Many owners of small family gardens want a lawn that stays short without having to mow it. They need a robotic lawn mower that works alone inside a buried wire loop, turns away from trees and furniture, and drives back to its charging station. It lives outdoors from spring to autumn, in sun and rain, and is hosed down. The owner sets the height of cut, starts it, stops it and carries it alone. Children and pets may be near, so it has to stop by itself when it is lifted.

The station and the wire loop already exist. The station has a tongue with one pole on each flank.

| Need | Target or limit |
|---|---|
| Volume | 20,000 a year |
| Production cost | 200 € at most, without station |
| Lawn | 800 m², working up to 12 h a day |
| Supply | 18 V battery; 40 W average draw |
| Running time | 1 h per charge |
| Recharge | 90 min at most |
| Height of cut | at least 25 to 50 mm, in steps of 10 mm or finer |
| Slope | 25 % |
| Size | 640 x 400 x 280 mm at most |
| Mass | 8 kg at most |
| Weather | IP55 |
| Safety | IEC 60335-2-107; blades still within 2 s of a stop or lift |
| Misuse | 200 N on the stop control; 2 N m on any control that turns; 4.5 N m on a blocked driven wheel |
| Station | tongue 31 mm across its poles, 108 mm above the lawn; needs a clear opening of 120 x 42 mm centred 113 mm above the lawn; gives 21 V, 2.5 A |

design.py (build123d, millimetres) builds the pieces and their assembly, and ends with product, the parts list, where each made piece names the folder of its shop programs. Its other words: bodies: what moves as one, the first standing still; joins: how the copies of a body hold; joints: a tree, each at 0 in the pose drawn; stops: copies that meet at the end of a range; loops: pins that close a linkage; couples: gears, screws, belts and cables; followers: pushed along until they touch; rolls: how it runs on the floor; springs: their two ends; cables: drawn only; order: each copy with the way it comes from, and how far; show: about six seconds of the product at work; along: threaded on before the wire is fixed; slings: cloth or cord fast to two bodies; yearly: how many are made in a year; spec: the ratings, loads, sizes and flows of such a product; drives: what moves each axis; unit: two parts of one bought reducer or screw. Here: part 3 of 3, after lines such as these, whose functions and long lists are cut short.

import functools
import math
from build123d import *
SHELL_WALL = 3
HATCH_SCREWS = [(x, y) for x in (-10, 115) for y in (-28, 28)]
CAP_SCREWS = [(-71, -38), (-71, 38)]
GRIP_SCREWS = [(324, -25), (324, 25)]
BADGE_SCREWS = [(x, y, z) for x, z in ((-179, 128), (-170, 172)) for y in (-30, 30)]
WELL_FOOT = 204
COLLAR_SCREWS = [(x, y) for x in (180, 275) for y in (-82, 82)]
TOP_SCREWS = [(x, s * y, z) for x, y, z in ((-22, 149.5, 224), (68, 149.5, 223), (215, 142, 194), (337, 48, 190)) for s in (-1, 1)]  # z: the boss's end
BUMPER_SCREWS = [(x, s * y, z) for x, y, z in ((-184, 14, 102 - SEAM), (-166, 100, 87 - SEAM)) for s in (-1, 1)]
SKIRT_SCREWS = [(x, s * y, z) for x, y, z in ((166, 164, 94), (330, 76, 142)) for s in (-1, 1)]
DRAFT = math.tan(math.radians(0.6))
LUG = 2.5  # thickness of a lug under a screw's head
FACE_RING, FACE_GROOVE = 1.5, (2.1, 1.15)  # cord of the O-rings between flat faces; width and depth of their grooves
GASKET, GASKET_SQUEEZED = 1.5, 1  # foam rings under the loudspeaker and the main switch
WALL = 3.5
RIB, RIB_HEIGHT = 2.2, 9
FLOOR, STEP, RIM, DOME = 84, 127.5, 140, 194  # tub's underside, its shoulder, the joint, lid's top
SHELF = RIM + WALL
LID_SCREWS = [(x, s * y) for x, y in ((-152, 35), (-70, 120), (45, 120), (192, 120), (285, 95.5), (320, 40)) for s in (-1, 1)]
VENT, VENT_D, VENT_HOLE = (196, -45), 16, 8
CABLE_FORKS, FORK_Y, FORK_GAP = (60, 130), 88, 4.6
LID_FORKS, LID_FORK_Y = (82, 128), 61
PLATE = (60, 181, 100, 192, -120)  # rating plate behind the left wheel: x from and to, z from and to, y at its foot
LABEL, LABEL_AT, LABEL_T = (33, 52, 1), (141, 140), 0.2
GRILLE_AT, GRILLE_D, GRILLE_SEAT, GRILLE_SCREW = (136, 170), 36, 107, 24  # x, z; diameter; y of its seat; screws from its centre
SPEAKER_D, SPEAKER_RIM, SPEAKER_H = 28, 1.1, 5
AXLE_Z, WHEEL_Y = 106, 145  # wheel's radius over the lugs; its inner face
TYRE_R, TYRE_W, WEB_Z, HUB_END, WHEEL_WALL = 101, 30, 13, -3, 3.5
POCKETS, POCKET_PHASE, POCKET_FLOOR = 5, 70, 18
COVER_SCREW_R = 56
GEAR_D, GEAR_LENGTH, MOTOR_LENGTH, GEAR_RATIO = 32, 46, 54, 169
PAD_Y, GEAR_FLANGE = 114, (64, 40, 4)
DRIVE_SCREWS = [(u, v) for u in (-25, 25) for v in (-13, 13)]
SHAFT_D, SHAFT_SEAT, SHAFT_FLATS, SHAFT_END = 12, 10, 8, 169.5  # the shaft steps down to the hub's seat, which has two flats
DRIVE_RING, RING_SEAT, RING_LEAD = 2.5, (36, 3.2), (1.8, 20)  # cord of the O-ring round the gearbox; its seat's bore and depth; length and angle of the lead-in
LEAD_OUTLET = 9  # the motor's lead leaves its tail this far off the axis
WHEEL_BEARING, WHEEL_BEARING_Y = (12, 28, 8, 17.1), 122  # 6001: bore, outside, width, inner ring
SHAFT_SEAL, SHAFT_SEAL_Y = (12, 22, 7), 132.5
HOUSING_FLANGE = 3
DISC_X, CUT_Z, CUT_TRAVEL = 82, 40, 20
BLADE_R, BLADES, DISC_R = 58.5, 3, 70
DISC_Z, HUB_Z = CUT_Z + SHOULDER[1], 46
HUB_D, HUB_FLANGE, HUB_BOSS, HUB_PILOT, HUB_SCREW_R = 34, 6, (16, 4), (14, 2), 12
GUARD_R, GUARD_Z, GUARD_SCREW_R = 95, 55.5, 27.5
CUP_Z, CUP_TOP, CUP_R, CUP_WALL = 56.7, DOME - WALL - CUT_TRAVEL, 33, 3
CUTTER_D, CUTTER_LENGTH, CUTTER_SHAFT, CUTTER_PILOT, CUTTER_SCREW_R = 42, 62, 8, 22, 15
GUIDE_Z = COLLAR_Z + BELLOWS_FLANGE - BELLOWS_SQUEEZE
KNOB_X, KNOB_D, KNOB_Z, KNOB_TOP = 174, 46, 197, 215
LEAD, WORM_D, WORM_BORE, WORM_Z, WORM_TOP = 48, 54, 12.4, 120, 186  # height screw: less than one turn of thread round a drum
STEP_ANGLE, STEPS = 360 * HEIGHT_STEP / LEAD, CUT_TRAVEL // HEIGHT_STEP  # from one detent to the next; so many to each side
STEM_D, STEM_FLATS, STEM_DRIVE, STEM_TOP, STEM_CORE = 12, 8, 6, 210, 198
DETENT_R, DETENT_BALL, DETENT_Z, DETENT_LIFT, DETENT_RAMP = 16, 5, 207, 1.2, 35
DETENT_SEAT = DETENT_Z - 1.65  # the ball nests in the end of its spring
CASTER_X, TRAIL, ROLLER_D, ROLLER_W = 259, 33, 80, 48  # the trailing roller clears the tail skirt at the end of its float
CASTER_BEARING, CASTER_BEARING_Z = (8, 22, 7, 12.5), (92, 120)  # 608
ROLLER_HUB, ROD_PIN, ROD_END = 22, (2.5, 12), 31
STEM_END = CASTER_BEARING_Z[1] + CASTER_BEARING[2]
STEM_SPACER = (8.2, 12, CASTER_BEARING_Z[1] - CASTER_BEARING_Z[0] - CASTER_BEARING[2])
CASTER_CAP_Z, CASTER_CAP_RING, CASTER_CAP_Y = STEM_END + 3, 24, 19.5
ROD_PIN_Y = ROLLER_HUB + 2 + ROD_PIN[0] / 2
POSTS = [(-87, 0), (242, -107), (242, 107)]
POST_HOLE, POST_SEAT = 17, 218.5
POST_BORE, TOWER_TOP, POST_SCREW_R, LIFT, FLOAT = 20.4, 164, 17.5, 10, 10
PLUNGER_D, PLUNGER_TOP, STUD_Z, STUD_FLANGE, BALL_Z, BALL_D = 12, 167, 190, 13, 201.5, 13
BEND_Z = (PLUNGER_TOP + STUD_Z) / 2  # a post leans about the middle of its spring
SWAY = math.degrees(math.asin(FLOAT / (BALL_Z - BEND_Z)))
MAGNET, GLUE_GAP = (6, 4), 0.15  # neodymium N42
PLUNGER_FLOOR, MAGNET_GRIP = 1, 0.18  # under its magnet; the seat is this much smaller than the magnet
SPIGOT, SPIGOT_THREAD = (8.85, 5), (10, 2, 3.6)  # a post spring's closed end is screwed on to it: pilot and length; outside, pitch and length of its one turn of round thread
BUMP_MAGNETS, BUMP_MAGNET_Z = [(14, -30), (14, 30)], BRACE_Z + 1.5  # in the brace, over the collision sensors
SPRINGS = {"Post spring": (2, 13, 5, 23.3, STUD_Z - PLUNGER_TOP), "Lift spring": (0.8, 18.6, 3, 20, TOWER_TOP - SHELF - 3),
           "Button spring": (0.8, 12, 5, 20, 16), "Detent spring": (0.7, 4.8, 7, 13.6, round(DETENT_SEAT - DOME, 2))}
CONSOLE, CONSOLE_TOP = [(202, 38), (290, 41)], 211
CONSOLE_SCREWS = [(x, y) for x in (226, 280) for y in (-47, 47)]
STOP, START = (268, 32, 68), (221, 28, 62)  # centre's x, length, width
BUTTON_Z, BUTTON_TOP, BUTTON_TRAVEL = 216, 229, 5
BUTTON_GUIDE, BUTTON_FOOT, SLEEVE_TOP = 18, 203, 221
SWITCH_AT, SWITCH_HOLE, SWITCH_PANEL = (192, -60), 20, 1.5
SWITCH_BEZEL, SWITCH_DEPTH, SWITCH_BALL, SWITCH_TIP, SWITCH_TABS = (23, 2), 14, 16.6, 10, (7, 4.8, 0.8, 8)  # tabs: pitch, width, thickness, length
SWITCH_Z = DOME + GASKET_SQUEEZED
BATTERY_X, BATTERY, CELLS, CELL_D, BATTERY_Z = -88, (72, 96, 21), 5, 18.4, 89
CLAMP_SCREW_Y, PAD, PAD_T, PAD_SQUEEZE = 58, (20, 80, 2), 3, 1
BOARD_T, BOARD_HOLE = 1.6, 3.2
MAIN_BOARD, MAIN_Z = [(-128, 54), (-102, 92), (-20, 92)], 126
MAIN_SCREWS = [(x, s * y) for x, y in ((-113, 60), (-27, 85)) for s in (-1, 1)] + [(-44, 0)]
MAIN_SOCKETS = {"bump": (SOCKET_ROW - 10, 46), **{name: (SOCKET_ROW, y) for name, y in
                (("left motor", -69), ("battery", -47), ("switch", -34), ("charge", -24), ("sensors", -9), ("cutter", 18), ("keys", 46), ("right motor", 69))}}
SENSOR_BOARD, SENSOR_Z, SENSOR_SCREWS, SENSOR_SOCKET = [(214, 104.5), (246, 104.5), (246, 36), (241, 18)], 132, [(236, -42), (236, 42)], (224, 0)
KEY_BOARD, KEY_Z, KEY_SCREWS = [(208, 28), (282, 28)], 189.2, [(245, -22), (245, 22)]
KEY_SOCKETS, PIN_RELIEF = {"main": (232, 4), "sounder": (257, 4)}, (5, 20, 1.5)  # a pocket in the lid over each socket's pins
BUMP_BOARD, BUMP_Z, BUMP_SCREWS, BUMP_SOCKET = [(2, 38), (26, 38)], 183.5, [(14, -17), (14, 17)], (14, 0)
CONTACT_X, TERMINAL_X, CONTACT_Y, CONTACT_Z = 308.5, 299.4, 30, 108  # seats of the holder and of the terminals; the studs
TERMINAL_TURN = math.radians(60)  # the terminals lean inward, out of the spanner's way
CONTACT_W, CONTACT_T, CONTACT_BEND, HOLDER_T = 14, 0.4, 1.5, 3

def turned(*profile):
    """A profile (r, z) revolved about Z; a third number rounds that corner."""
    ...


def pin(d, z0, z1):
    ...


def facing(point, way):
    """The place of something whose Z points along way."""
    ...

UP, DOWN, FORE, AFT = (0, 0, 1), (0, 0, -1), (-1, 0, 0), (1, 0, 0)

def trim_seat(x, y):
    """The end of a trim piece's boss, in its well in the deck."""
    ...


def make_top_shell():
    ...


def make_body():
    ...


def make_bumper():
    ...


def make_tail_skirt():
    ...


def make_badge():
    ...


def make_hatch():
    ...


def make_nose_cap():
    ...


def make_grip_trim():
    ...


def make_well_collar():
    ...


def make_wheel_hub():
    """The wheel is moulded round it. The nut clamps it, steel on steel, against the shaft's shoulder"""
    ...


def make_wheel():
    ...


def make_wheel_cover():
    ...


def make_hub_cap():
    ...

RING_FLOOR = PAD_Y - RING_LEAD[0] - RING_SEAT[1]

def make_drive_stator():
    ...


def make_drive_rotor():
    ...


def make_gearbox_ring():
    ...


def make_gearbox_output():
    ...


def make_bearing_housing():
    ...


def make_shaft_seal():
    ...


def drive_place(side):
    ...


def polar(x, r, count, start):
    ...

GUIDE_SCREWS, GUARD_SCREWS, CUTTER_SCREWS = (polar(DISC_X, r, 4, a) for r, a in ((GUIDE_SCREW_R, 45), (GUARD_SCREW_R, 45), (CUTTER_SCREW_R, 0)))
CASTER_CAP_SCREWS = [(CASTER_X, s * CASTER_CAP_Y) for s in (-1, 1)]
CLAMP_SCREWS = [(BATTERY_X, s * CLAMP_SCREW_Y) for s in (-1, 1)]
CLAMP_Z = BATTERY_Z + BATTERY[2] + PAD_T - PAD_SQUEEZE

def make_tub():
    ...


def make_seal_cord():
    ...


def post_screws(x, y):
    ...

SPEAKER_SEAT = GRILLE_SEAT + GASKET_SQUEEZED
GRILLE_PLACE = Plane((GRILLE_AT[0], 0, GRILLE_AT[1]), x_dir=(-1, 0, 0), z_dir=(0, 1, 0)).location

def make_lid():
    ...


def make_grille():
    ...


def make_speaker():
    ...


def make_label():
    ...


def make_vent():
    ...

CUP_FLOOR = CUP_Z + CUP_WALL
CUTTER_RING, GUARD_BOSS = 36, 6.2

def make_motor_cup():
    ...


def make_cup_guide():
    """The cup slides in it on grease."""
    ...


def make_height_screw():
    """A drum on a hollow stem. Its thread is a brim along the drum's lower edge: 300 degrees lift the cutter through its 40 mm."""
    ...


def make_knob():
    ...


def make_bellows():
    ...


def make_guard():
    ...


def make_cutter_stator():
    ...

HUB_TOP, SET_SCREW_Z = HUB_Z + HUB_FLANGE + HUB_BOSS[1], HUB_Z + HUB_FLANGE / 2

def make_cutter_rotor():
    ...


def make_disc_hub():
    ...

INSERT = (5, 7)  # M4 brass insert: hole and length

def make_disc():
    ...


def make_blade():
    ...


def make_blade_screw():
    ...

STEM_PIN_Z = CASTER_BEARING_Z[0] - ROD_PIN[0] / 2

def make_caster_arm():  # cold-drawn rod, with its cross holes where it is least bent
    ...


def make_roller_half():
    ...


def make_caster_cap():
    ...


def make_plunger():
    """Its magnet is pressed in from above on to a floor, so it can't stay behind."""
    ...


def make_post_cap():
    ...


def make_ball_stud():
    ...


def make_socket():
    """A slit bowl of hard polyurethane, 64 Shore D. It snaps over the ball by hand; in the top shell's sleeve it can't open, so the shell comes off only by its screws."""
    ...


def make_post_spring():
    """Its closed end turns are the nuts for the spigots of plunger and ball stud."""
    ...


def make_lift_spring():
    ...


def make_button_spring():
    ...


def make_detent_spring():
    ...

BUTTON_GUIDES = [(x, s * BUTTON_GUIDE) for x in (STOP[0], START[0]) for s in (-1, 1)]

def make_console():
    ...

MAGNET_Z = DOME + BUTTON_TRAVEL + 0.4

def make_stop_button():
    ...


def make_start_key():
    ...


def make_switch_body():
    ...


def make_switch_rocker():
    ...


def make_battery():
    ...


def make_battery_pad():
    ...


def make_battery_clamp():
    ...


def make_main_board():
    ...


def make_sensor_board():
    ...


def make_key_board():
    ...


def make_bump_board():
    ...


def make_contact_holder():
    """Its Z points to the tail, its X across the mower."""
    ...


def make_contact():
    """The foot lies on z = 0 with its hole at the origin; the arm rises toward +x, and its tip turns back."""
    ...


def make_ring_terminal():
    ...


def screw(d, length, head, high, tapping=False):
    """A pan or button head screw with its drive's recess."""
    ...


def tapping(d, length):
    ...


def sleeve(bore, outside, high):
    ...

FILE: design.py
def nut(m, across, high, collar=0.0):
    with BuildPart() as part:
        with BuildSketch():
            RegularPolygon(across / 2, 6, major_radius=False)
        extrude(amount=high)
        if collar:
            add(turned((0, high), (across / 2 - 0.4, high), (across / 2 - 1.3, high + collar), (0, high + collar)))
        add(pin(m, 0, high + collar), mode=Mode.SUBTRACT)
    return part.part


def set_screw(d, length):
    with BuildPart() as part:
        add(turned((0, -length), (0.38 * d, -length), (d / 2, 0.12 * d - length), (d / 2, 0), (0, 0)))
        with BuildSketch():
            RegularPolygon(d / 4, 6, major_radius=False)
        extrude(amount=-d, mode=Mode.SUBTRACT)
    return part.part


def insert(m, outside, length):
    with BuildPart() as part:
        add(turned((m / 2, 0), (m / 2, -length), (outside / 2, -length), (outside / 2, 0)))
    return part.part


def o_ring(bore, cord):
    return Torus((bore + cord) / 2, cord / 2)


def inner_ring(size):
    return sleeve(size[0], size[3], size[2])


def outer_ring(size):
    return sleeve(size[3] + 0.1, size[1], size[2])


# ---------------------------------------------------------------- places
SIDES = (-1, 1)  # left, right
FLIP = Rot(180, 0, 0)
CUTTER, KNOB, CASTER = Pos(DISC_X, 0), Pos(KNOB_X, 0), Pos(CASTER_X, 0)
ROLLER_AT = (CASTER_X - TRAIL, 0, ROLLER_D / 2)
DRIVES = [drive_place(s) for s in SIDES]
WHEELS = [place * Pos(0, 0, WHEEL_Y) for place in DRIVES]
BLADE_PLACES = [CUTTER * Rot(0, 0, 360 * k / BLADES) * Pos(BLADE_R, 0) for k in range(BLADES)]
ROLLER_SIDES = [Plane(ROLLER_AT, x_dir=AFT, z_dir=(0, s, 0)).location for s in SIDES]
HOLDER = Plane((CONTACT_X, 0, CONTACT_Z), x_dir=(0, 1, 0), z_dir=AFT).location
STUDS = [HOLDER * Pos(s * CONTACT_Y, 0) * Rot(0, 0, 90 + 90 * s) for s in SIDES]
TERMINALS = [Plane((TERMINAL_X, s * CONTACT_Y, CONTACT_Z), x_dir=(0, -s * math.sin(TERMINAL_TURN), math.cos(TERMINAL_TURN)), z_dir=FORE).location for s in SIDES]
LABEL_PLACE = Plane((LABEL_AT[0], PLATE[4] + (LABEL_AT[1] - PLATE[2]) * DRAFT, LABEL_AT[1]), x_dir=AFT, z_dir=(0, -1, DRAFT)).location


def at(places, z):
    return [Pos(x, y, z) for x, y in places]


if __name__ == "__main__":
    screw_29, screw_29_long, screw_35, screw_35_long, screw_42 = (tapping(*size) for size in ((2.9, 9.5), (2.9, 13), (3.5, 9.5), (3.5, 13), (4.2, 16)))
    screw_m4, magnet, washer_m8 = screw(4, 8, 7.6, 2.2), sleeve(0, *MAGNET), sleeve(8.4, 16, 1.6)
    spring_pin = sleeve(ROD_PIN[0] - 1, *ROD_PIN)
    drive_stator, drive_rotor, gearbox_ring, gearbox_output = make_drive_stator(), make_drive_rotor(), make_gearbox_ring(), make_gearbox_output()
    housing, shaft_seal, wheel, wheel_cover, hub_cap = make_bearing_housing(), make_shaft_seal(), make_wheel(), make_wheel_cover(), make_hub_cap()
    wheel_hub = make_wheel_hub()
    blade, blade_screw, roller_half, contact, terminal = make_blade(), make_blade_screw(), make_roller_half(), make_contact(), make_ring_terminal()
    plunger, post_cap, ball_stud, socket = make_plunger(), make_post_cap(), make_ball_stud(), make_socket()
    post_spring, lift_spring, button_spring = make_post_spring(), make_lift_spring(), make_button_spring()

    assembly = Compound(children=[
        Pos(0, 0, 0) * make_tub(),  # Tub-1
        Pos(0, 0, 0) * make_seal_cord(),  # Seal cord-1
        Pos(*VENT, FLOOR + WALL + 5) * make_vent(),  # Vent-1
        Pos(0, 0, 0) * make_lid(),  # Lid-1
        *[place * screw_42 for place in at(LID_SCREWS, SHELF)],  # Lid screw
        LABEL_PLACE * make_label(),  # Label-1
        GRILLE_PLACE * Pos(0, 0, GRILLE_SEAT) * sleeve(SPEAKER_D - 4, SPEAKER_D, GASKET),  # Speaker gasket-1
        GRILLE_PLACE * Pos(0, 0, SPEAKER_SEAT) * make_speaker(),  # Speaker-1
        GRILLE_PLACE * make_grille(),  # Grille-1
        *[GRILLE_PLACE * Pos(s * GRILLE_SCREW, 0, GRILLE_SEAT + LUG) * screw_29 for s in SIDES],  # Grille screw

        *[place * drive_stator for place in DRIVES],  # Drive stator
        *[place * drive_rotor for place in DRIVES],  # Drive rotor
        *[place * gearbox_ring for place in DRIVES],  # Gearbox ring
        *[place * gearbox_output for place in DRIVES],  # Gearbox output
        *[place * Pos(0, 0, RING_FLOOR + RING_SEAT[1] / 2) * o_ring(GEAR_D, DRIVE_RING) for place in DRIVES],  # Drive O-ring
        *[place * Pos(0, 0, PAD_Y + GEAR_FLANGE[2] + FACE_GROOVE[1] / 2) * o_ring(WHEEL_BEARING[1], FACE_RING) for place in DRIVES],  # Housing O-ring
        *[place * housing for place in DRIVES],  # Bearing housing
        *[place * Pos(0, 0, WHEEL_BEARING_Y) * outer_ring(WHEEL_BEARING) for place in DRIVES],  # Wheel bearing outer
        *[place * Pos(0, 0, WHEEL_BEARING_Y) * inner_ring(WHEEL_BEARING) for place in DRIVES],  # Wheel bearing inner
        *[place * Pos(0, 0, SHAFT_SEAL_Y) * shaft_seal for place in DRIVES],  # Shaft seal
        *[place * hole * screw_42 for place in DRIVES for hole in at(DRIVE_SCREWS, PAD_Y + GEAR_FLANGE[2] + HOUSING_FLANGE)],  # Drive screw
        *[place * wheel for place in WHEELS],  # Wheel
        *[place * wheel_hub for place in WHEELS],  # Wheel hub
        *[place * wheel_cover for place in WHEELS],  # Wheel cover
        *[place * hole * FLIP * screw_29_long for place in WHEELS for hole in at(polar(0, COVER_SCREW_R, POCKETS, POCKET_PHASE + 180 / POCKETS), WEB_Z - WHEEL_WALL)],  # Cover screw
        *[place * Pos(0, 0, WEB_Z) * washer_m8 for place in WHEELS],  # Wheel washer
        *[place * Pos(0, 0, WEB_Z + 1.6) * nut(8, 13, 6.8, 2.4) for place in WHEELS],  # Wheel nut
        *[place * hub_cap for place in WHEELS],  # Hub cap

        CUTTER * make_bellows(),  # Bellows-1
        CUTTER * make_cup_guide(),  # Cup guide-1
        *[place * screw_35 for place in at(GUIDE_SCREWS, GUIDE_Z + CUP_WALL)],  # Guide screw
        CUTTER * make_motor_cup(),  # Motor cup-1
        CUTTER * Pos(0, 0, CUP_FLOOR - FACE_GROOVE[1] / 2) * o_ring(CUTTER_RING, FACE_RING),  # Cutter O-ring-1
        CUTTER * make_cutter_stator(),  # Cutter stator-1
        CUTTER * make_cutter_rotor(),  # Cutter rotor-1
        *[place * FLIP * screw(3, 8, 5.6, 2.4) for place in at(CUTTER_SCREWS, CUP_Z)],  # Cutter screw
        CUTTER * make_guard(),  # Guard-1
        *[place * FLIP * screw_35_long for place in at(GUARD_SCREWS, GUARD_Z - LUG)],  # Guard screw
        CUTTER * make_disc_hub(),  # Disc hub-1
        CUTTER * facing((0.5 - CUTTER_SHAFT / 2, 0, SET_SCREW_Z), FORE) * Pos(0, 0, 10) * set_screw(4, 10),  # Set screw-1
        CUTTER * make_disc(),  # Disc-1
        *[place * FLIP * screw_m4 for place in at(polar(DISC_X, HUB_SCREW_R, 3, 0), HUB_Z - LUG)],  # Disc screw
        *[place * Pos(0, 0, DISC_Z) * FLIP * insert(4, *INSERT) for place in BLADE_PLACES],  # Blade insert
        *[place * Pos(0, 0, CUT_Z) * blade for place in BLADE_PLACES],  # Blade
        *[place * Pos(0, 0, DISC_Z) * FLIP * blade_screw for place in BLADE_PLACES],  # Blade screw
        KNOB * make_height_screw(),  # Height screw-1
        KNOB * Pos(0, 0, DOME + 2) * o_ring(STEM_D, 2),  # Stem O-ring-1
        KNOB * make_knob(),  # Knob-1
        KNOB * Pos(0, 0, STEM_TOP + LUG) * screw_29,  # Knob screw-1
        KNOB * Pos(0, DETENT_R, DOME) * make_detent_spring(),  # Detent spring-1
        KNOB * Pos(0, DETENT_R, DETENT_Z) * Sphere(DETENT_BALL / 2),  # Detent ball-1

        *[CASTER * Pos(0, 0, z) * outer_ring(CASTER_BEARING) for z in CASTER_BEARING_Z],  # Caster bearing outer
        *[CASTER * Pos(0, 0, z) * inner_ring(CASTER_BEARING) for z in CASTER_BEARING_Z],  # Caster bearing inner
        CASTER * Pos(0, 0, CASTER_BEARING_Z[0] + CASTER_BEARING[2]) * sleeve(*STEM_SPACER),  # Stem spacer-1
        CASTER * make_caster_arm(),  # Caster arm-1
        CASTER * facing((0, -ROD_PIN[1] / 2, STEM_PIN_Z), (0, 1, 0)) * spring_pin,  # Stem pin-1
        CASTER * Pos(0, 0, STEM_END) * sleeve(4.3, 12, 1),  # Stem washer-1
        CASTER * Pos(0, 0, STEM_END + 1) * screw_m4,  # Stem screw-1
        CASTER * Pos(0, 0, CASTER_CAP_Z + FACE_GROOVE[1] / 2) * o_ring(CASTER_CAP_RING, FACE_RING),  # Caster O-ring-1
        CASTER * Pos(0, 0, CASTER_CAP_Z) * make_caster_cap(),  # Caster cap-1
        *[place * screw_29 for place in at(CASTER_CAP_SCREWS, CASTER_CAP_Z + LUG)],  # Caster cap screw
        *[place * roller_half for place in ROLLER_SIDES],  # Roller half
        *[place * Pos(0, 0, ROLLER_HUB + 0.4) * washer_m8 for place in ROLLER_SIDES],  # Roller washer
        *[Pos(ROLLER_AT) * facing((-ROD_PIN[1] / 2, s * ROD_PIN_Y, 0), AFT) * spring_pin for s in SIDES],  # Roller pin

        Pos(BATTERY_X, 0, BATTERY_Z) * make_battery(),  # Battery-1
        Pos(BATTERY_X, 0, CLAMP_Z - PAD_T) * make_battery_pad(),  # Battery pad-1
        Pos(BATTERY_X, 0, CLAMP_Z) * make_battery_clamp(),  # Battery clamp-1
        *[place * screw_35 for place in at(CLAMP_SCREWS, CLAMP_Z + LUG)],  # Clamp screw
        Pos(0, 0, MAIN_Z) * make_main_board(),  # Main board-1
        Pos(0, 0, SENSOR_Z) * make_sensor_board(),  # Sensor board-1
        *[place * screw_29 for place in at(MAIN_SCREWS, MAIN_Z + BOARD_T) + at(SENSOR_SCREWS, SENSOR_Z + BOARD_T)],  # Board screw
        Pos(0, 0, KEY_Z) * FLIP * make_key_board(),  # Key board-1
        *[place * FLIP * screw_29 for place in at(KEY_SCREWS, KEY_Z - BOARD_T)],  # Key board screw
        Pos(0, 0, BUMP_Z) * FLIP * make_bump_board(),  # Bump board-1
        *[place * FLIP * screw_29 for place in at(BUMP_SCREWS, BUMP_Z - BOARD_T)],  # Bump board screw
        HOLDER * make_contact_holder(),  # Contact holder-1
        *[place * Pos(0, 0, HOLDER_T) * contact for place in STUDS],  # Contact
        *[place * Pos(0, 0, HOLDER_T + CONTACT_T) * screw(3, 20, 5.6, 2.4) for place in STUDS],  # Charging stud

        *[place * Pos(0, 0, -0.95) * o_ring(3, 1.5) for place in STUDS],  # Stud O-ring
        *[place * terminal for place in TERMINALS],  # Ring terminal
        *[place * Pos(0, 0, 0.8) * sleeve(3.2, 7, 0.5) for place in TERMINALS],  # Stud washer
        *[place * Pos(0, 0, 1.3) * nut(3, 5.5, 2.4, 1.6) for place in TERMINALS],  # Stud nut
        Pos(*SWITCH_AT, DOME) * sleeve(SWITCH_HOLE, SWITCH_BEZEL[0], GASKET),  # Switch gasket-1
        Pos(*SWITCH_AT, SWITCH_Z) * make_switch_body(),  # Switch body-1
        Pos(*SWITCH_AT, SWITCH_Z) * make_switch_rocker(),  # Switch rocker-1

        Pos(0, 0, 0) * make_console(),  # Console-1
        *[place * screw_29 for place in at(CONSOLE_SCREWS, DOME + LUG)],  # Console screw
        Pos(STOP[0], 0) * make_stop_button(),  # Stop button-1
        Pos(START[0], 0) * make_start_key(),  # Start key-1
        *[Pos(x, 0, MAGNET_Z) * magnet for x in (STOP[0], START[0])],  # Button magnet
        *[place * button_spring for place in at(BUTTON_GUIDES, CONSOLE_TOP)],  # Button spring
        *[place * FLIP * sleeve(3.2, 9, 0.8) for place in at(BUTTON_GUIDES, BUTTON_FOOT)],  # Button washer
        *[place * FLIP * screw_29 for place in at(BUTTON_GUIDES, BUTTON_FOOT - 0.8)],  # Button screw

        *[place * plunger for place in at(POSTS, 0)],  # Plunger
        *[place * magnet for place in at(POSTS, SHELF + PLUNGER_FLOOR)],  # Plunger magnet
        *[place * lift_spring for place in at(POSTS, SHELF + 3)],  # Lift spring
        *[Pos(x, y) * Rot(0, 0, 0 if y else 90) * post_cap for x, y in POSTS],  # Post cap
        *[place * screw_29 for post in POSTS for place in at(post_screws(*post), TOWER_TOP + LUG)],  # Cap screw
        *[place * post_spring for place in at(POSTS, PLUNGER_TOP)],  # Post spring
        *[place * ball_stud for place in at(POSTS, 0)],  # Ball stud
        *[place * socket for place in at(POSTS, 0)],  # Socket
        *[place * screw_35 for place in at(POSTS, POST_SEAT)],  # Socket screw

        Pos(0, 0, 0) * make_top_shell(),  # Top shell-1
        Pos(0, 0, 0) * make_hatch(),  # Hatch-1
        Pos(0, 0, 0) * make_nose_cap(),  # Nose cap-1
        Pos(0, 0, 0) * make_grip_trim(),  # Grip trim-1
        *[Pos(x, y, trim_seat(x, y) - LUG) * FLIP * screw_29 for x, y in HATCH_SCREWS + CAP_SCREWS + GRIP_SCREWS],  # Trim screw
        Pos(0, 0, 0) * make_well_collar(),  # Well collar-1
        *[place * FLIP * screw_35 for place in at(COLLAR_SCREWS, WELL_FOOT)],  # Collar screw
        Pos(0, 0, 0) * make_body(),  # Body-1
        *[Pos(x, y, z - LUG) * FLIP * screw_35 for x, y, z in TOP_SCREWS],  # Body screw
        *[place * magnet for place in at(BUMP_MAGNETS, BUMP_MAGNET_Z)],  # Bump magnet
        Pos(0, 0, 0) * make_badge(),  # Badge-1
        *[facing((x + LUG, y, z), AFT) * screw_35 for x, y, z in BADGE_SCREWS],  # Badge screw
        Pos(0, 0, 0) * make_bumper(),  # Bumper-1
        *[Pos(x, y, z - SHELL_WALL) * FLIP * screw_35_long for x, y, z in BUMPER_SCREWS],  # Bumper screw
        Pos(0, 0, 0) * make_tail_skirt(),  # Tail skirt-1
        *[facing((x - LUG, y, z), FORE) * screw_35 for x, y, z in SKIRT_SCREWS],  # Skirt screw
    ])


# ---------------------------------------------------------------- the product
def copies(name, last, first=1):
    return [f"{name}-{k}" for k in range(first, last + 1)]


def each(number, *names):
    return [f"{name}-{number}" for name in names]


def put(what, way, travel, **more):
    return {"put": [what] if isinstance(what, str) else what, "from": list(way), "travel": travel, **more}


def group(name, first, *steps):
    return {"group": name, "steps": [{"put": [first] if isinstance(first, str) else first}, *steps]}


def joint(name, kind, on, moves, point, axis, **more):
    return {"name": name, "type": kind, "on": on, "moves": moves, "at": list(point), "axis": list(axis), **more}


def lead(d, finish, *through):
    """A cable through (body, point, direction)."""
    return {"d": d, "finish": finish, "through": [[body, list(point), list(way)] for body, point, way in through]}


def main_socket(name, offset=0.0):
    x, y = MAIN_SOCKETS[name]
    return "chassis", (x, y + offset, MAIN_Z + BOARD_T + 6), DOWN


def forks(y, z, way=FORE):
    return [("chassis", (x, y, FLOOR + WALL + RIB_HEIGHT + z), way) for x in CABLE_FORKS[::way[0]]]


def battery_lead(d, finish, offset):
    """From the pack's corner, between the main board's edge and the left motor, and down into the socket."""
    y = MAIN_SOCKETS["battery"][1] + offset
    return lead(d, finish, ("chassis", (BATTERY_X + BATTERY[0] / 2, y + 7, BATTERY_Z + 13), AFT), ("chassis", (-24, y + 6, 112), (1, 0, 1)), ("chassis", (-10, y + 2, 140), UP),
                ("chassis", (-18, y + 1, 152), FORE), main_socket("battery", offset))


def service_loop(side, socket, offset=0.0):
    """From the lid's forks through a loose loop to the main board: long enough to be plugged in while the lid is held 120 mm above the tub."""
    loop = [(24, 58, 174, -1, 0), (6, 74, 170, 0, 1), (24, 90, 166, 1, 0), (42, 74, 162, 0, -1), (22, 52, 160, -1, -0.4)]
    return [*[("chassis", (x, side * LID_FORK_Y + offset, DOME - WALL - RIB_HEIGHT - FORK_GAP / 2 - 0.1), FORE) for x in LID_FORKS[::-1]],
            *[("chassis", (x, side * y, z + offset), (u, side * v, -0.1)) for x, y, z, u, v in loop], ("chassis", (-11, MAIN_SOCKETS[socket][1] + offset, 160), FORE), main_socket(socket, 1.8 * offset)]


def terminal_end(side):
    place = TERMINALS[side > 0]
    return "chassis", (place * Pos(15, 0, 2.2)).position, place.x_axis.direction


def switch_tab(side, way):
    return "chassis", (SWITCH_AT[0], SWITCH_AT[1] + side * SWITCH_TABS[0] / 2, SWITCH_Z - SWITCH_DEPTH - SWITCH_TABS[3]), way


def key_socket(name, offset=0.0):
    x, y = KEY_SOCKETS[name]
    return "chassis", (x + offset, -y, KEY_Z - BOARD_T - 6), UP


GLOSS, DARK, RED, GREY, BLACK, WHITE = "#7d858b plastic", "#55565a plastic", "#e8323c plastic", "#8b969c plastic", "#202124 plastic", "#e6e4dc plastic"
MADE = {
    ("ASA", GLOSS): ["Top shell"],
    ("ASA", DARK): ["Body", "Bumper", "Tail skirt", "Badge"],
    ("ASA", RED): ["Hatch", "Stop button"],
    ("ASA", BLACK): ["Nose cap", "Grip trim", "Well collar", "Start key", "Knob", "Grille"],
    ("PP-GF30", BLACK): ["Wheel"],
    ("PP", BLACK): ["Guard", "Roller half"],
    ("PP", GREY): ["Wheel cover", "Hub cap"],
    ("PA6-GF30", BLACK): ["Tub", "Lid", "Battery clamp", "Bearing housing", "Motor cup", "Disc", "Contact holder", "Caster cap", "Post cap"],
    ("acetal (POM)", BLACK): ["Console"],
    ("acetal (POM)", WHITE): ["Cup guide", "Height screw", "Plunger", "Ball stud"],
    ("TPU", BLACK): ["Socket"],
    ("rubber EPDM", "black rubber"): ["Bellows"],
    ("foam", "black rubber"): ["Battery pad"],
    ("PVC", "#e9c318 plastic"): ["Label"],
    ("aluminium 6061-T6", "aluminium"): ["Disc hub"],
    ("sintered stainless steel", "stainless steel"): ["Wheel hub"],
    ("stainless steel 420", "stainless steel"): ["Blade"],
    ("stainless steel 304", "stainless steel"): ["Blade screw", "Caster arm"],
    ("stainless spring steel 301", "stainless steel"): list(SPRINGS),
    ("phosphor bronze", "nickel"): ["Contact"],
    ("FR4", "green"): ["Main board", "Sensor board", "Key board", "Bump board"],
}
STANDARD = {
    "TAPPING 2.9x9.5": ["Grille screw", "Board screw", "Key board screw", "Bump board screw", "Console screw", "Button screw", "Cap screw", "Trim screw", "Caster cap screw", "Knob screw"],
    "TAPPING 2.9x13": ["Cover screw"],
    "TAPPING 3.5x9.5": ["Guide screw", "Clamp screw", "Socket screw", "Collar screw", "Body screw", "Badge screw", "Skirt screw"],
    "TAPPING 3.5x13": ["Guard screw", "Bumper screw"],
    "TAPPING 4.2x16": ["Lid screw", "Drive screw"],
    "ISO7045 M3x8": ["Cutter screw"], "ISO7045 M3x20": ["Charging stud"], "ISO7380 M4x8": ["Disc screw", "Stem screw"], "ISO4026 M4x10": ["Set screw"],
    "ISO7040 M8": ["Wheel nut"], "ISO10511 M3": ["Stud nut"], "DIN137 M3": ["Stud washer"], "ISO7089 M8": ["Wheel washer", "Roller washer"], "INSERT M4x7": ["Blade insert"],
    "BEARING 6001": ["Wheel bearing outer", "Wheel bearing inner"],
    "ORING 32x2.5": ["Drive O-ring"], "ORING 12x2": ["Stem O-ring"], "ORING 3x1.5": ["Stud O-ring"],
    "ORING 28x1.5": ["Housing O-ring"], "ORING 36x1.5": ["Cutter O-ring"], "ORING 24x1.5": ["Caster O-ring"],
    "MAGNET 6x4": ["Button magnet", "Plunger magnet", "Bump magnet"], "BALL 5": ["Detent ball"],
}
STAINLESS = ["Cutter screw", "Disc screw", "Set screw", "Guard screw", "Knob screw", "Button screw", "Socket screw", "Charging stud", "Roller washer"]  # these are wet all day
MAIN_SWITCH = "sealed round rocker switch, hole 20, on-off, 16 A 24 V DC, IP67"
GEAR_MOTOR = "brushless planetary gear motor 32 mm, 18 V 20 W, 169:1, 4.5 N m, with Hall sensors"
CUTTER_MOTOR = "brushless motor 42 mm, 18 V 50 W, 2900 rpm, with Hall sensors and two sealed ball bearings"
SPRING_PIN = {"bought": "slotted spring pin ISO 8752 2.5 x 12, heavy duty, stainless", "material": "stainless spring steel 301", "finish": "stainless steel"}
UNITS = {
    "Drive stator": {"bought": GEAR_MOTOR, "material": "steel", "finish": "zinc steel", "grams": 150},
    "Drive rotor": {"bought": GEAR_MOTOR, "material": "steel", "finish": "steel", "grams": 45},
    "Gearbox ring": {"bought": GEAR_MOTOR, "material": "steel", "finish": "blackened steel", "grams": 130},
    "Gearbox output": {"bought": GEAR_MOTOR, "material": "steel", "finish": "steel", "grams": 130,
                       "threads": [{"male": True, "d": 8, "pitch": 1.25, "from": [0, 0, WHEEL_Y + WEB_Z - 0.5], "to": [0, 0, SHAFT_END]}]},
    "Cutter stator": {"bought": CUTTER_MOTOR, "material": "steel", "finish": "zinc steel", "grams": 380,
                      "threads": [{"male": False, "d": 3, "pitch": 0.5, "from": [x, y, CUP_FLOOR], "to": [x, y, CUP_FLOOR + 7]} for x, y in polar(0, CUTTER_SCREW_R, 4, 0)]},
    "Cutter rotor": {"bought": CUTTER_MOTOR, "material": "steel", "finish": "steel", "grams": 110},
    "Battery": {"bought": "lithium-ion battery pack 18 V 2.5 Ah, five 18650 cells, with protection board and thermistor", "material": "plastic", "finish": "#2f6fb5 plastic", "grams": 300},
    "Shaft seal": {"bought": "rotary shaft seal 12 x 22 x 7, type A, nbr", "material": "rubber NBR", "finish": "black rubber", "grams": 4.1},
    "Seal cord": {"bought": "EPDM foam seal cord 4 x 4, endless", "material": "foam", "finish": "black rubber", "grams": 10},
    "Vent": {"bought": "self-adhesive ePTFE membrane vent 16 mm, IP67", "material": "plastic", "finish": WHITE, "grams": 0.1},
    "Speaker": {"bought": "waterproof loudspeaker with mylar cone, 28 mm, 8 ohm 0.5 W", "material": "steel", "finish": BLACK, "grams": 5.5},
    "Speaker gasket": {"bought": "EPDM foam gasket ring 24 x 28 x 1.5", "material": "foam", "finish": "black rubber", "grams": 0.1},
    "Switch gasket": {"bought": "EPDM foam gasket ring 20 x 23 x 1.5", "material": "foam", "finish": "black rubber", "grams": 0.1},
    "Switch body": {"bought": MAIN_SWITCH, "material": "PA6", "finish": BLACK, "grams": 4.1},
    "Switch rocker": {"bought": MAIN_SWITCH, "material": "PC", "finish": BLACK, "grams": 1.6},
    "Ring terminal": {"bought": "insulated ring terminal for an M3 stud and 0.75 mm2 wire", "material": "copper", "finish": "tin", "grams": 0.6},
    "Stem washer": {"bought": "large or penny washer ISO7093 M4, 12 x 1, zinc steel", "material": "steel", "finish": "zinc steel"},
    "Button washer": {"bought": "large or penny washer ISO7093 M3, 9 x 0.8, zinc steel", "material": "steel", "finish": "zinc steel"},
    "Stem spacer": {"bought": "steel spacer tube 8.2 x 12 x 21", "material": "steel", "finish": "zinc steel"},
    **{f"Caster bearing {ring}": {"bought": "sealed ball bearing 608-2RS, 8 x 22 x 7", "material": "steel", "finish": "steel", "grams": grams} for ring, grams in (("outer", 8.5), ("inner", 3.5))},
    "Stem pin": SPRING_PIN, "Roller pin": SPRING_PIN,
}
SPRING_THREADS = {name: [{"male": name != "Post spring", "d": SPIGOT_THREAD[0], "pitch": SPIGOT_THREAD[1], "from": [0, 0, z], "to": [0, 0, z + SPIGOT_THREAD[2]]} for z in starts]
                  for name, starts in (("Plunger", [PLUNGER_TOP]), ("Ball stud", [STUD_Z - SPIGOT_THREAD[2]]), ("Post spring", [0, STUD_Z - PLUNGER_TOP - SPIGOT_THREAD[2]]))}
HANDS = list(zip((1, 2), ("left", "right"), SIDES))
KEYS = [(1, "stop", "Stop button-1", STOP[0]), (2, "start", "Start key-1", START[0])]
SHELL_POSTS = list(zip((1, 2, 3), ("nose post", "left post", "right post"), POSTS))
LEADS = ("red rubber", "black rubber")
TURNS = STEPS * STEP_ANGLE
MOTOR_TAIL = PAD_Y - GEAR_LENGTH - MOTOR_LENGTH - 1
GEAR_PARTS = ("Drive stator", "Drive rotor", "Gearbox ring", "Gearbox output")

product = {
    "name": "Robotic lawn mower",
    "yearly": 20000,
    "pieces": {
        **{name: {"folder": name.lower().replace(" ", "_"), "material": material, "finish": finish, **({"threads": SPRING_THREADS[name]} if name in SPRING_THREADS else {})}
           for (material, finish), names in MADE.items() for name in names},
        **{name: {"bought": article, **({"material": "stainless steel 304", "finish": "stainless steel"} if name in STAINLESS else {})} for article, names in STANDARD.items() for name in names},
        **UNITS,
    },
    "bodies": {
        "chassis": ["Tub-1"],
        **{f"{hand} wheel": each(k, "Gearbox output", "Wheel bearing inner", "Wheel", "Wheel hub", "Wheel cover", "Wheel washer", "Wheel nut", "Hub cap") + copies("Cover screw", POCKETS * k, POCKETS * (k - 1) + 1)
           for k, hand, _ in HANDS},
        **{f"{hand} rotor": [f"Drive rotor-{k}"] for k, hand, _ in HANDS},
        "carrier": ["Motor cup-1", "Bellows-1", "Cutter O-ring-1", "Cutter stator-1", "Guard-1", *copies("Cutter screw", 4), *copies("Guard screw", 4)],
        "disc": ["Cutter rotor-1", "Disc hub-1", "Set screw-1", "Disc-1", *copies("Disc screw", 3), *copies("Blade insert", BLADES), *copies("Blade screw", BLADES)],
        **{f"blade {k}": [f"Blade-{k}"] for k in range(1, BLADES + 1)},
        "knob": ["Height screw-1", "Knob-1", "Knob screw-1"],
        "main switch": ["Switch rocker-1"],
        "detent": ["Detent ball-1"],
        "caster": ["Caster arm-1", "Stem pin-1", "Stem spacer-1", "Stem washer-1", "Stem screw-1", *copies("Caster bearing inner", 2), *copies("Roller washer", 2), *copies("Roller pin", 2)],
        "roller": copies("Roller half", 2),
        **{name: [key, f"Button magnet-{k}", *copies("Button washer", 2 * k, 2 * k - 1), *copies("Button screw", 2 * k, 2 * k - 1)] for k, name, key, _ in KEYS},
        "plungers": [*copies("Plunger", 3), *copies("Plunger magnet", 3), *copies("Post spring", 3)],
        **{name: [f"Ball stud-{k}"] for k, name, _ in SHELL_POSTS},
        "shell": [*each(1, "Top shell", "Hatch", "Nose cap", "Grip trim", "Well collar", "Body", "Badge", "Bumper", "Tail skirt"), *copies("Socket", 3), *copies("Socket screw", 3), *copies("Bump magnet", 2),
                  *copies("Trim screw", 8), *copies("Collar screw", 4), *copies("Body screw", 8), *copies("Badge screw", 4), *copies("Bumper screw", 4), *copies("Skirt screw", 4)],
    },
    "joins": [
        ["Vent-1", "Tub-1", "glue"], ["Label-1", "Lid-1", "glue"], ["Battery pad-1", "Battery clamp-1", "glue"], ["Switch body-1", "Lid-1", "snap"],
        ["Roller half-1", "Roller half-2", "weld"], ["Stem pin-1", "Caster arm-1", "press"],  # the weld is ultrasonic; spring pins grip by their own oversize
        *[[f"{a}-{k}", f"{b}-{k}", how] for k in (1, 2) for a, b, how in (
            ("Wheel bearing outer", "Bearing housing", "press"), ("Wheel bearing inner", "Gearbox output", "glue"), ("Shaft seal", "Bearing housing", "press"), ("Hub cap", "Wheel cover", "snap"),
            ("Wheel", "Wheel hub", "overmould"))],
        *[[f"{a}-{k}", b, "press"] for k in (1, 2) for a, b in (("Caster bearing outer", "Tub-1"), ("Roller pin", "Caster arm-1"))],
        *[[f"Button magnet-{k}", key, "glue"] for k, _, key, _ in KEYS],
        *[[f"Blade insert-{k}", "Disc-1", "press"] for k in (1, 2, 3)],  # the knurled inserts are melted in
        *[[stud, "Tub-1", "glue"] for stud in copies("Charging stud", 2)],  # sealant fills the thread under the O-ring
        # Blade, disc, set, cutter and stem screws also carry a patch of thread lock
        *[[f"Plunger magnet-{k}", f"Plunger-{k}", "press"] for k in (1, 2, 3)],
        *[[magnet, "Body-1", "glue"] for magnet in copies("Bump magnet", 2)],
    ],
    "joints": [
        *[joint(f"{hand} {part}", "hinge", "chassis", f"{hand} {part}", (0, s * y, AXLE_Z), (0, 1, 0)) for _, hand, s in HANDS
          for part, y in (("wheel", WHEEL_BEARING_Y), ("rotor", PAD_Y - GEAR_LENGTH))],
        joint("knob", "hinge", "chassis", "knob", (KNOB_X, 0, DOME), UP, range=[-TURNS, TURNS], holds_by=["Detent ball-1", "Knob-1"]),
        joint("detent", "slide", "chassis", "detent", (KNOB_X, DETENT_R, DETENT_Z), UP, range=[-DETENT_LIFT - 0.2, 0]),
        joint("main switch", "hinge", "chassis", "main switch", (*SWITCH_AT, SWITCH_Z), FORE, range=[0, 2 * SWITCH_TIP], holds_by=["Switch rocker-1", "Switch body-1"]),
        joint("height", "slide", "chassis", "carrier", (DISC_X, 0, GUIDE_Z), UP, range=[-CUT_TRAVEL, CUT_TRAVEL]),
        joint("disc", "hinge", "carrier", "disc", (DISC_X, 0, CUP_FLOOR), UP),
        *[joint(f"blade {k}", "hinge", "disc", f"blade {k}", (x, y, CUT_Z), UP) for k, (x, y) in enumerate(polar(DISC_X, BLADE_R, BLADES, 0), 1)],
        joint("swivel", "hinge", "chassis", "caster", (CASTER_X, 0, CASTER_BEARING_Z[0]), UP),
        joint("roller", "hinge", "caster", "roller", ROLLER_AT, (0, 1, 0)),
        *[joint(name, "slide", "chassis", name, (x, 0, BUTTON_Z), DOWN, range=[0, BUTTON_TRAVEL]) for _, name, _, x in KEYS],
        joint("lift", "slide", "chassis", "plungers", (*POSTS[0], SHELF), UP, range=[0, LIFT]),
        *[joint(name, "hinge", "plungers", name, (x, y, BEND_Z), (0, 1, 0), range=[-SWAY, SWAY], flexes=f"Post spring-{k}") for k, name, (x, y) in SHELL_POSTS],
        joint("shell", "ball", "nose post", "shell", (*POSTS[0], BALL_Z), UP, range=[-SWAY, SWAY]),
    ],
    "loops": [{"between": ["shell", name], "type": "ball", "at": [x, y, BALL_Z], "axis": [0, 1, 0]} for _, name, (x, y) in SHELL_POSTS[1:]],  # in a bump, all three posts lean alike
    "stops": [
        {"joint": "height", "at": CUT_TRAVEL, "between": ["Motor cup-1", "Lid-1"]}, {"joint": "height", "at": -CUT_TRAVEL, "between": ["Motor cup-1", "Cup guide-1"]},
        *[stop for k, name, key, _ in KEYS for stop in ({"joint": name, "at": 0, "between": [f"Button washer-{2 * k}", "Console-1"]}, {"joint": name, "at": BUTTON_TRAVEL, "between": [key, "Console-1"]})],
        {"joint": "lift", "at": 0, "between": ["Plunger-1", "Lid-1"]}, {"joint": "lift", "at": LIFT, "between": ["Plunger-1", "Post cap-1"]},
        *[{"joint": name, "at": s * SWAY, "between": each(k, "Ball stud", "Post cap")} for k, name, _ in SHELL_POSTS for s in SIDES],
    ],
    "couples": [
        {"follows": "height", "drive": "knob", "ratio": -LEAD / 360, "between": ["Motor cup-1", "Height screw-1"]},
        *[{"follows": f"{hand} rotor", "drive": f"{hand} wheel", "ratio": GEAR_RATIO, "between": each(k, "Drive rotor", "Gearbox output"), "unit": True} for k, hand, _ in HANDS],
    ],
    "followers": [{"joint": "detent", "between": ["Detent ball-1", "Knob-1"], "toward": 1}],
    "springs": [
        {"copy": "Detent spring-1", "from": ["chassis", [KNOB_X, DETENT_R, DOME]], "to": ["detent", [KNOB_X, DETENT_R, DETENT_SEAT]]},
        *[{"copy": f"Button spring-{k + 1}", "from": ["chassis", [x, y, CONSOLE_TOP]], "to": [KEYS[k // 2][1], [x, y, BUTTON_TOP - 2]]} for k, (x, y) in enumerate(BUTTON_GUIDES)],
        *[{"copy": f"Lift spring-{k}", "from": ["plungers", [x, y, SHELF + 3]], "to": ["chassis", [x, y, TOWER_TOP]]} for k, (x, y) in enumerate(POSTS, 1)],
        *[{"copy": f"Post spring-{k}", "from": ["plungers", [x, y, PLUNGER_TOP]], "to": [name, [x, y, STUD_Z]]} for k, name, (x, y) in SHELL_POSTS],
    ],
    "slings": [["Bellows-1", "chassis", "carrier"]],  # a moulded rubber bellows, clamped at both ends, which folds and is never taut
    "rolls": {"along": list(FORE), "wheels": [["left wheel", "Wheel-1"], ["right wheel", "Wheel-2"], ["roller", "Roller half-1", "Roller half-2"]]},
    "drives": [
        *[{"joint": f"{hand} wheel", "by": each(k, "Drive stator", "Drive rotor"), "rated": 3, "peak": 4.5, "speed": 210} for k, hand, _ in HANDS],
        {"joint": "disc", "by": ["Cutter stator-1", "Cutter rotor-1"], "rated": 0.15, "peak": 0.18, "speed": 2900 * 6},
    ],
    # Rails: 18 V (21 V full) from the protected battery through a 10 A fuse and the main switch, 8 A at the peak; from that, through the stop circuit's transistor, 18 V for the three motor bridges;
    # 12 V 10 mA for the drivers' gates; 5 V 0.6 A from a step-down converter, for the motors' Hall sensors and for 3.3 V 0.45 A, which feeds the processor with its Bluetooth radio, the sensors and the loudspeaker.
    # The station's 21 V 2.5 A go through the two contacts, a diode, a charge switch and a shunt to the battery's side of the main switch, so no motor is live while that is off.
    # The step-down converter draws from the battery or from the station, through a diode each, so a mower with an empty battery wakes in the station and charges.
    # The processor charges only while the pack's thermistor (the third battery lead) reads 0 to 45 C, and stops when the current has fallen.
    # Each wheel motor (2 A peak, 3 A plug) and the cutter motor (4 A peak, 10 A plug) has a three-phase driver on the main board, with a run line and a brake of its own; its cable carries the phases and the Hall signals.
    # The main board has the nose's two wire pick-ups and lift sensor. The sensor board (the tail's two pick-ups and two lift sensors), the key board (stop, start, loudspeaker)
    # and the bump board (two sensors that follow the shell's magnets: collision, lift, shell off) each have one cable, with 3.3 V from the main board.
    # Two sensors watch the stop button's magnet. A press, a lost magnet, a broken wire, a loose plug or the main switch clears a latch, which cuts the bridges' supply and brakes all three motors
    # by shorting their windings, without the processor, until the start key is pressed and let go.
    # Every lead ends in a keyed plug or a push-on receptacle, and is tied into its forks; plugs and ties are left out
    "cables": [
        battery_lead(2.2, "black rubber", -4), battery_lead(1.4, "white rubber", 0), battery_lead(2.2, "red rubber", 4),
        *[lead(2.2, "red rubber", switch_tab(s, DOWN), ("chassis", (178, s * 2 - LID_FORK_Y, 157), FORE), *service_loop(-1, "switch", 1.1 * s)) for s in SIDES],
        *[lead(4, "black rubber", ("chassis", (s * LEAD_OUTLET, s * MOTOR_TAIL, AXLE_Z), (0, -s, 0)), ("chassis", (s * LEAD_OUTLET, 0, AXLE_Z + MOTOR_TAIL), UP), ("chassis", (s * 4, s * 20, 142), (0, s, 0.2)),
               ("chassis", (0, s * 50, 147), (-0.1, s, 0.1)), ("chassis", (-14, s * 67, 149), (-1, 0.3 * s, 0)), main_socket(f"{hand} motor")) for _, hand, s in HANDS],
        lead(5.5, "black rubber", ("carrier", (DISC_X - 8, 0, CUP_FLOOR + CUTTER_LENGTH), UP), ("carrier", (DISC_X - CUP_R, 0, CUP_TOP - 8), FORE), ("chassis", (-6, 18, 156), FORE), main_socket("cutter")),
        *[lead(2, finish, terminal_end(s), ("chassis", (294, s * 2, 136), UP), ("chassis", (262, s * 2 - 38, 156), (-1, -0.4, 0)), ("chassis", (222, s * 2 - 50, 153), (-1, -0.4, -0.1)),
               ("chassis", (190, s * 2 - 76, 136), (-1, -0.5, -0.7)), *forks(s - FORK_Y, 1.2), ("chassis", (26, s * 2 - 66, 130), (-0.5, 1, 0.6)), ("chassis", (12, s * 2 - 36, 148), (-0.5, 1, 0.4)),
               ("chassis", (-14, s * 1.2 - 24, 152), FORE), main_socket("charge", 1.2 * s)) for s, finish in zip(SIDES, LEADS)],
        lead(3.5, "grey rubber", ("chassis", (*SENSOR_SOCKET, SENSOR_Z + BOARD_T + 6), UP), ("chassis", (208, 30, 154), (-0.6, 1, 0)), ("chassis", (172, 72, 122), (-0.8, 0.7, -0.8)), *forks(FORK_Y, 1.9),
             ("chassis", (26, 62, 126), (-0.3, -1, 0.5)), ("chassis", (20, 8, 138), (-0.1, -1, 0.2)), ("chassis", (-12, -9, 150), FORE), main_socket("sensors")),
        lead(4.5, "grey rubber", (*key_socket("main")[:2], DOWN), ("chassis", (224, 14, 165), (-0.5, 1, 0)), ("chassis", (190, 52, 170), (-1, 0.5, 0.2)), *service_loop(1, "keys")),
        lead(3.5, "grey rubber", ("chassis", (*BUMP_SOCKET, BUMP_Z - BOARD_T - 6), DOWN), *[("chassis", point, (u, v, 0)) for point, u, v in (
            ((4, -8, 165), -1, -1), ((-22, -20, 170), -1, 0), ((-42, 0, 172), 0, 1), ((-22, 20, 173), 1, 0), ((-4, 38, 172), 0, 1), ((-22, 56, 168), -1, 0))], main_socket("bump")),
        *[lead(1.4, finish, ("chassis", (GRILLE_AT[0] + s, SPEAKER_SEAT + SPEAKER_RIM - SPEAKER_H, GRILLE_AT[1]), (0, -1, 0)), ("chassis", (170, 74 + s, 162), (1, -0.5, 0)),
               ("chassis", (244 + s, 30 + s, 160), (0.6, -1, 0)), key_socket("sounder", s)) for s, finish in zip(SIDES, LEADS)],
    ],
    "order": [
        {"put": ["Tub-1"]},
        put("Vent-1", UP, 20),
        put(each(1, "Caster bearing outer", "Caster bearing inner"), DOWN, 30),
        put("Stem spacer-1", UP, 40),
        put(each(2, "Caster bearing outer", "Caster bearing inner"), UP, 30),
        group("caster", "Caster arm-1", put("Stem pin-1", (0, -1, 0), 20), put("Roller pin-2", FORE, 20), put("Roller washer-2", (0, -1, 0), 70),
              group("roller", "Roller half-1", put("Roller half-2", (0, 1, 0), 20)), put("@roller", (0, -1, 0), 70), put("Roller washer-1", (0, -1, 0), 20), put("Roller pin-1", FORE, 20)),
        put("@caster", DOWN, 60), put("Stem washer-1", UP, 20), put("Stem screw-1", UP, 20),
        put("Caster O-ring-1", UP, 20), put("Caster cap-1", UP, 20), put(copies("Caster cap screw", 2), UP, 20),
        *[step for k, hand, s in HANDS for out, back in [((0, s, 0), (0, -s, 0))] for step in (
            put(f"Drive O-ring-{k}", out, 20), put(each(k, *GEAR_PARTS), out, 120), put(f"Housing O-ring-{k}", out, 60),
            group(f"{hand} housing", f"Bearing housing-{k}", put(each(k, "Wheel bearing outer", "Wheel bearing inner"), back, 25), put(f"Shaft seal-{k}", out, 20)),
            put(f"@{hand} housing", out, 60), put(copies("Drive screw", 4 * k, 4 * k - 3), out, 30))],
        put(copies("Stud O-ring", 2), AFT, 15), put("Contact holder-1", AFT, 30), put(copies("Contact", 2), AFT, 30), put(copies("Charging stud", 2), AFT, 40),
        put(copies("Ring terminal", 2), FORE, 10), put(copies("Stud washer", 2), FORE, 10), put(copies("Stud nut", 2), FORE, 10),
        put("Bellows-1", UP, 90), put("Cup guide-1", UP, 60), put(copies("Guide screw", 4), UP, 60),
        group("cutter", "Motor cup-1", put("Cutter O-ring-1", UP, 120), put(each(1, "Cutter stator", "Cutter rotor"), UP, 135), put(copies("Cutter screw", 4), DOWN, 20), put("Disc hub-1", DOWN, 20), put("Set screw-1", FORE, 20),
              put("Height screw-1", AFT, 15)),
        put("@cutter", UP, 120), put("Guard-1", DOWN, 30), put(copies("Guard screw", 4), DOWN, 30),
        put("Battery-1", UP, 60), group("clamp", "Battery clamp-1", put("Battery pad-1", DOWN, 10)), put("@clamp", UP, 40), put(copies("Clamp screw", 2), UP, 30),
        put(["Main board-1", "Sensor board-1"], UP, 30), put(copies("Board screw", 7), UP, 30),
        put("Seal cord-1", UP, 20),
        group("lid", "Lid-1", put(["Key board-1", "Bump board-1"], DOWN, 60), put(copies("Key board screw", 2) + copies("Bump board screw", 2), DOWN, 60), put("Label-1", (0, -1, 0), 10),
              put("Switch gasket-1", UP, 10), put(each(1, "Switch body", "Switch rocker"), UP, 30),
              put("Speaker gasket-1", (0, 1, 0), 20), put("Speaker-1", (0, 1, 0), 20), put("Grille-1", (0, 1, 0), 20), put(copies("Grille screw", 2), (0, 1, 0), 20),
              *[step for k in (1, 2, 3) for step in (group(f"plunger {k}", f"Plunger-{k}", put(f"Plunger magnet-{k}", UP, 30)), put(f"@plunger {k}", UP, 30))],
              put(copies("Lift spring", 3), UP, 30), put(copies("Post cap", 3), UP, 40), put(copies("Cap screw", 6), UP, 40), put(copies("Post spring", 3), UP, 30), put(copies("Ball stud", 3), UP, 20),
              group("console", "Console-1", put(copies("Button spring", 4), UP, 20),
                    *[step for k, name, key, _ in KEYS for step in (group(name, key, put(f"Button magnet-{k}", DOWN, 10)), put(f"@{name}", UP, 40))],
                    put(copies("Button washer", 4), DOWN, 20), put(copies("Button screw", 4), DOWN, 20)),
              put("@console", UP, 20), put(copies("Console screw", 4), UP, 40)),
        put("@lid", UP, 120), put(copies("Lid screw", 12), UP, 60),  # its three leads are plugged in before it is lowered
        put("Stem O-ring-1", UP, 25), put("Detent spring-1", UP, 25), put("Detent ball-1", UP, 15), put("Knob-1", UP, 25), put("Knob screw-1", UP, 20),
        group("disc", "Disc-1", put(copies("Blade insert", BLADES), DOWN, 15), put(copies("Blade", BLADES), DOWN, 10), put(copies("Blade screw", BLADES), DOWN, 15)),
        put("@disc", DOWN, 25), put(copies("Disc screw", 3), DOWN, 20),
        *[step for k, hand, s in HANDS for out, back in [((0, s, 0), (0, -s, 0))] for step in (
            group(f"{hand} wheel", f"Wheel hub-{k}", put(f"Wheel-{k}", out, 25), put(f"Wheel cover-{k}", out, 25), put(copies("Cover screw", POCKETS * k, POCKETS * (k - 1) + 1), back, 30)),
            put(f"@{hand} wheel", out, 40), put(f"Wheel washer-{k}", out, 25), put(f"Wheel nut-{k}", out, 25), put(f"Hub cap-{k}", out, 25))],
        group("shell", "Top shell-1", put(each(1, "Hatch", "Nose cap", "Grip trim"), UP, 30), put(copies("Trim screw", 8), DOWN, 30), put("Well collar-1", DOWN, 40), put(copies("Collar screw", 4), DOWN, 30),
              group("body", "Body-1", put(copies("Bump magnet", 2), UP, 10)), put("@body", DOWN, 130), put(copies("Body screw", 8), DOWN, 30),
              put("Badge-1", FORE, 40), put(copies("Badge screw", 4), AFT, 20), put("Bumper-1", DOWN, 50), put(copies("Bumper screw", 4), DOWN, 30),
              put("Tail skirt-1", AFT, 240), put(copies("Skirt screw", 4), FORE, 15)),
        put(copies("Socket", 3), UP, 20), put("@shell", UP, 200), put(copies("Socket screw", 3), UP, 30),  # for cleaning, the shell comes off by these three screws in the deck
    ],
    "show": [
        {"move": {"knob": -TURNS}, "seconds": 0.5},
        {"move": {"knob": TURNS / 2}, "seconds": 0.7},
        {"move": {"start": BUTTON_TRAVEL}, "seconds": 0.3},
        {"move": {"start": 0, "disc": 720}, "seconds": 0.5},
        {"move": {"roll": 500, "disc": 3600}, "seconds": 2, "steady": True},
        {"move": {"nose post": SWAY, "disc": 3960}, "seconds": 0.3},
        {"move": {"nose post": 0, "roll": 250, "swivel": 180, "disc": 5400}, "seconds": 1.3},
        {"move": {"stop": BUTTON_TRAVEL}, "seconds": 0.3},
        {"move": {"stop": 0, "lift": LIFT}, "seconds": 0.3},
        {"move": {"lift": 0}, "seconds": 0.2},
    ],
    "spec": {"size": [570, 360, 255], "grams": 7200, "volts": 18, "watts": 40, "ip": 55, "run_hours": 1,
             "work": [{"drive": "knob", "by": "hand", "out": "height", "travel": 2 * CUT_TRAVEL}],
             "loads": [{"joint": "left wheel", "newton_metres": 4.5}, {"joint": "knob", "newton_metres": 2}, {"on": "Stop button-1", "newtons": 200, "way": list(DOWN)}]},
}
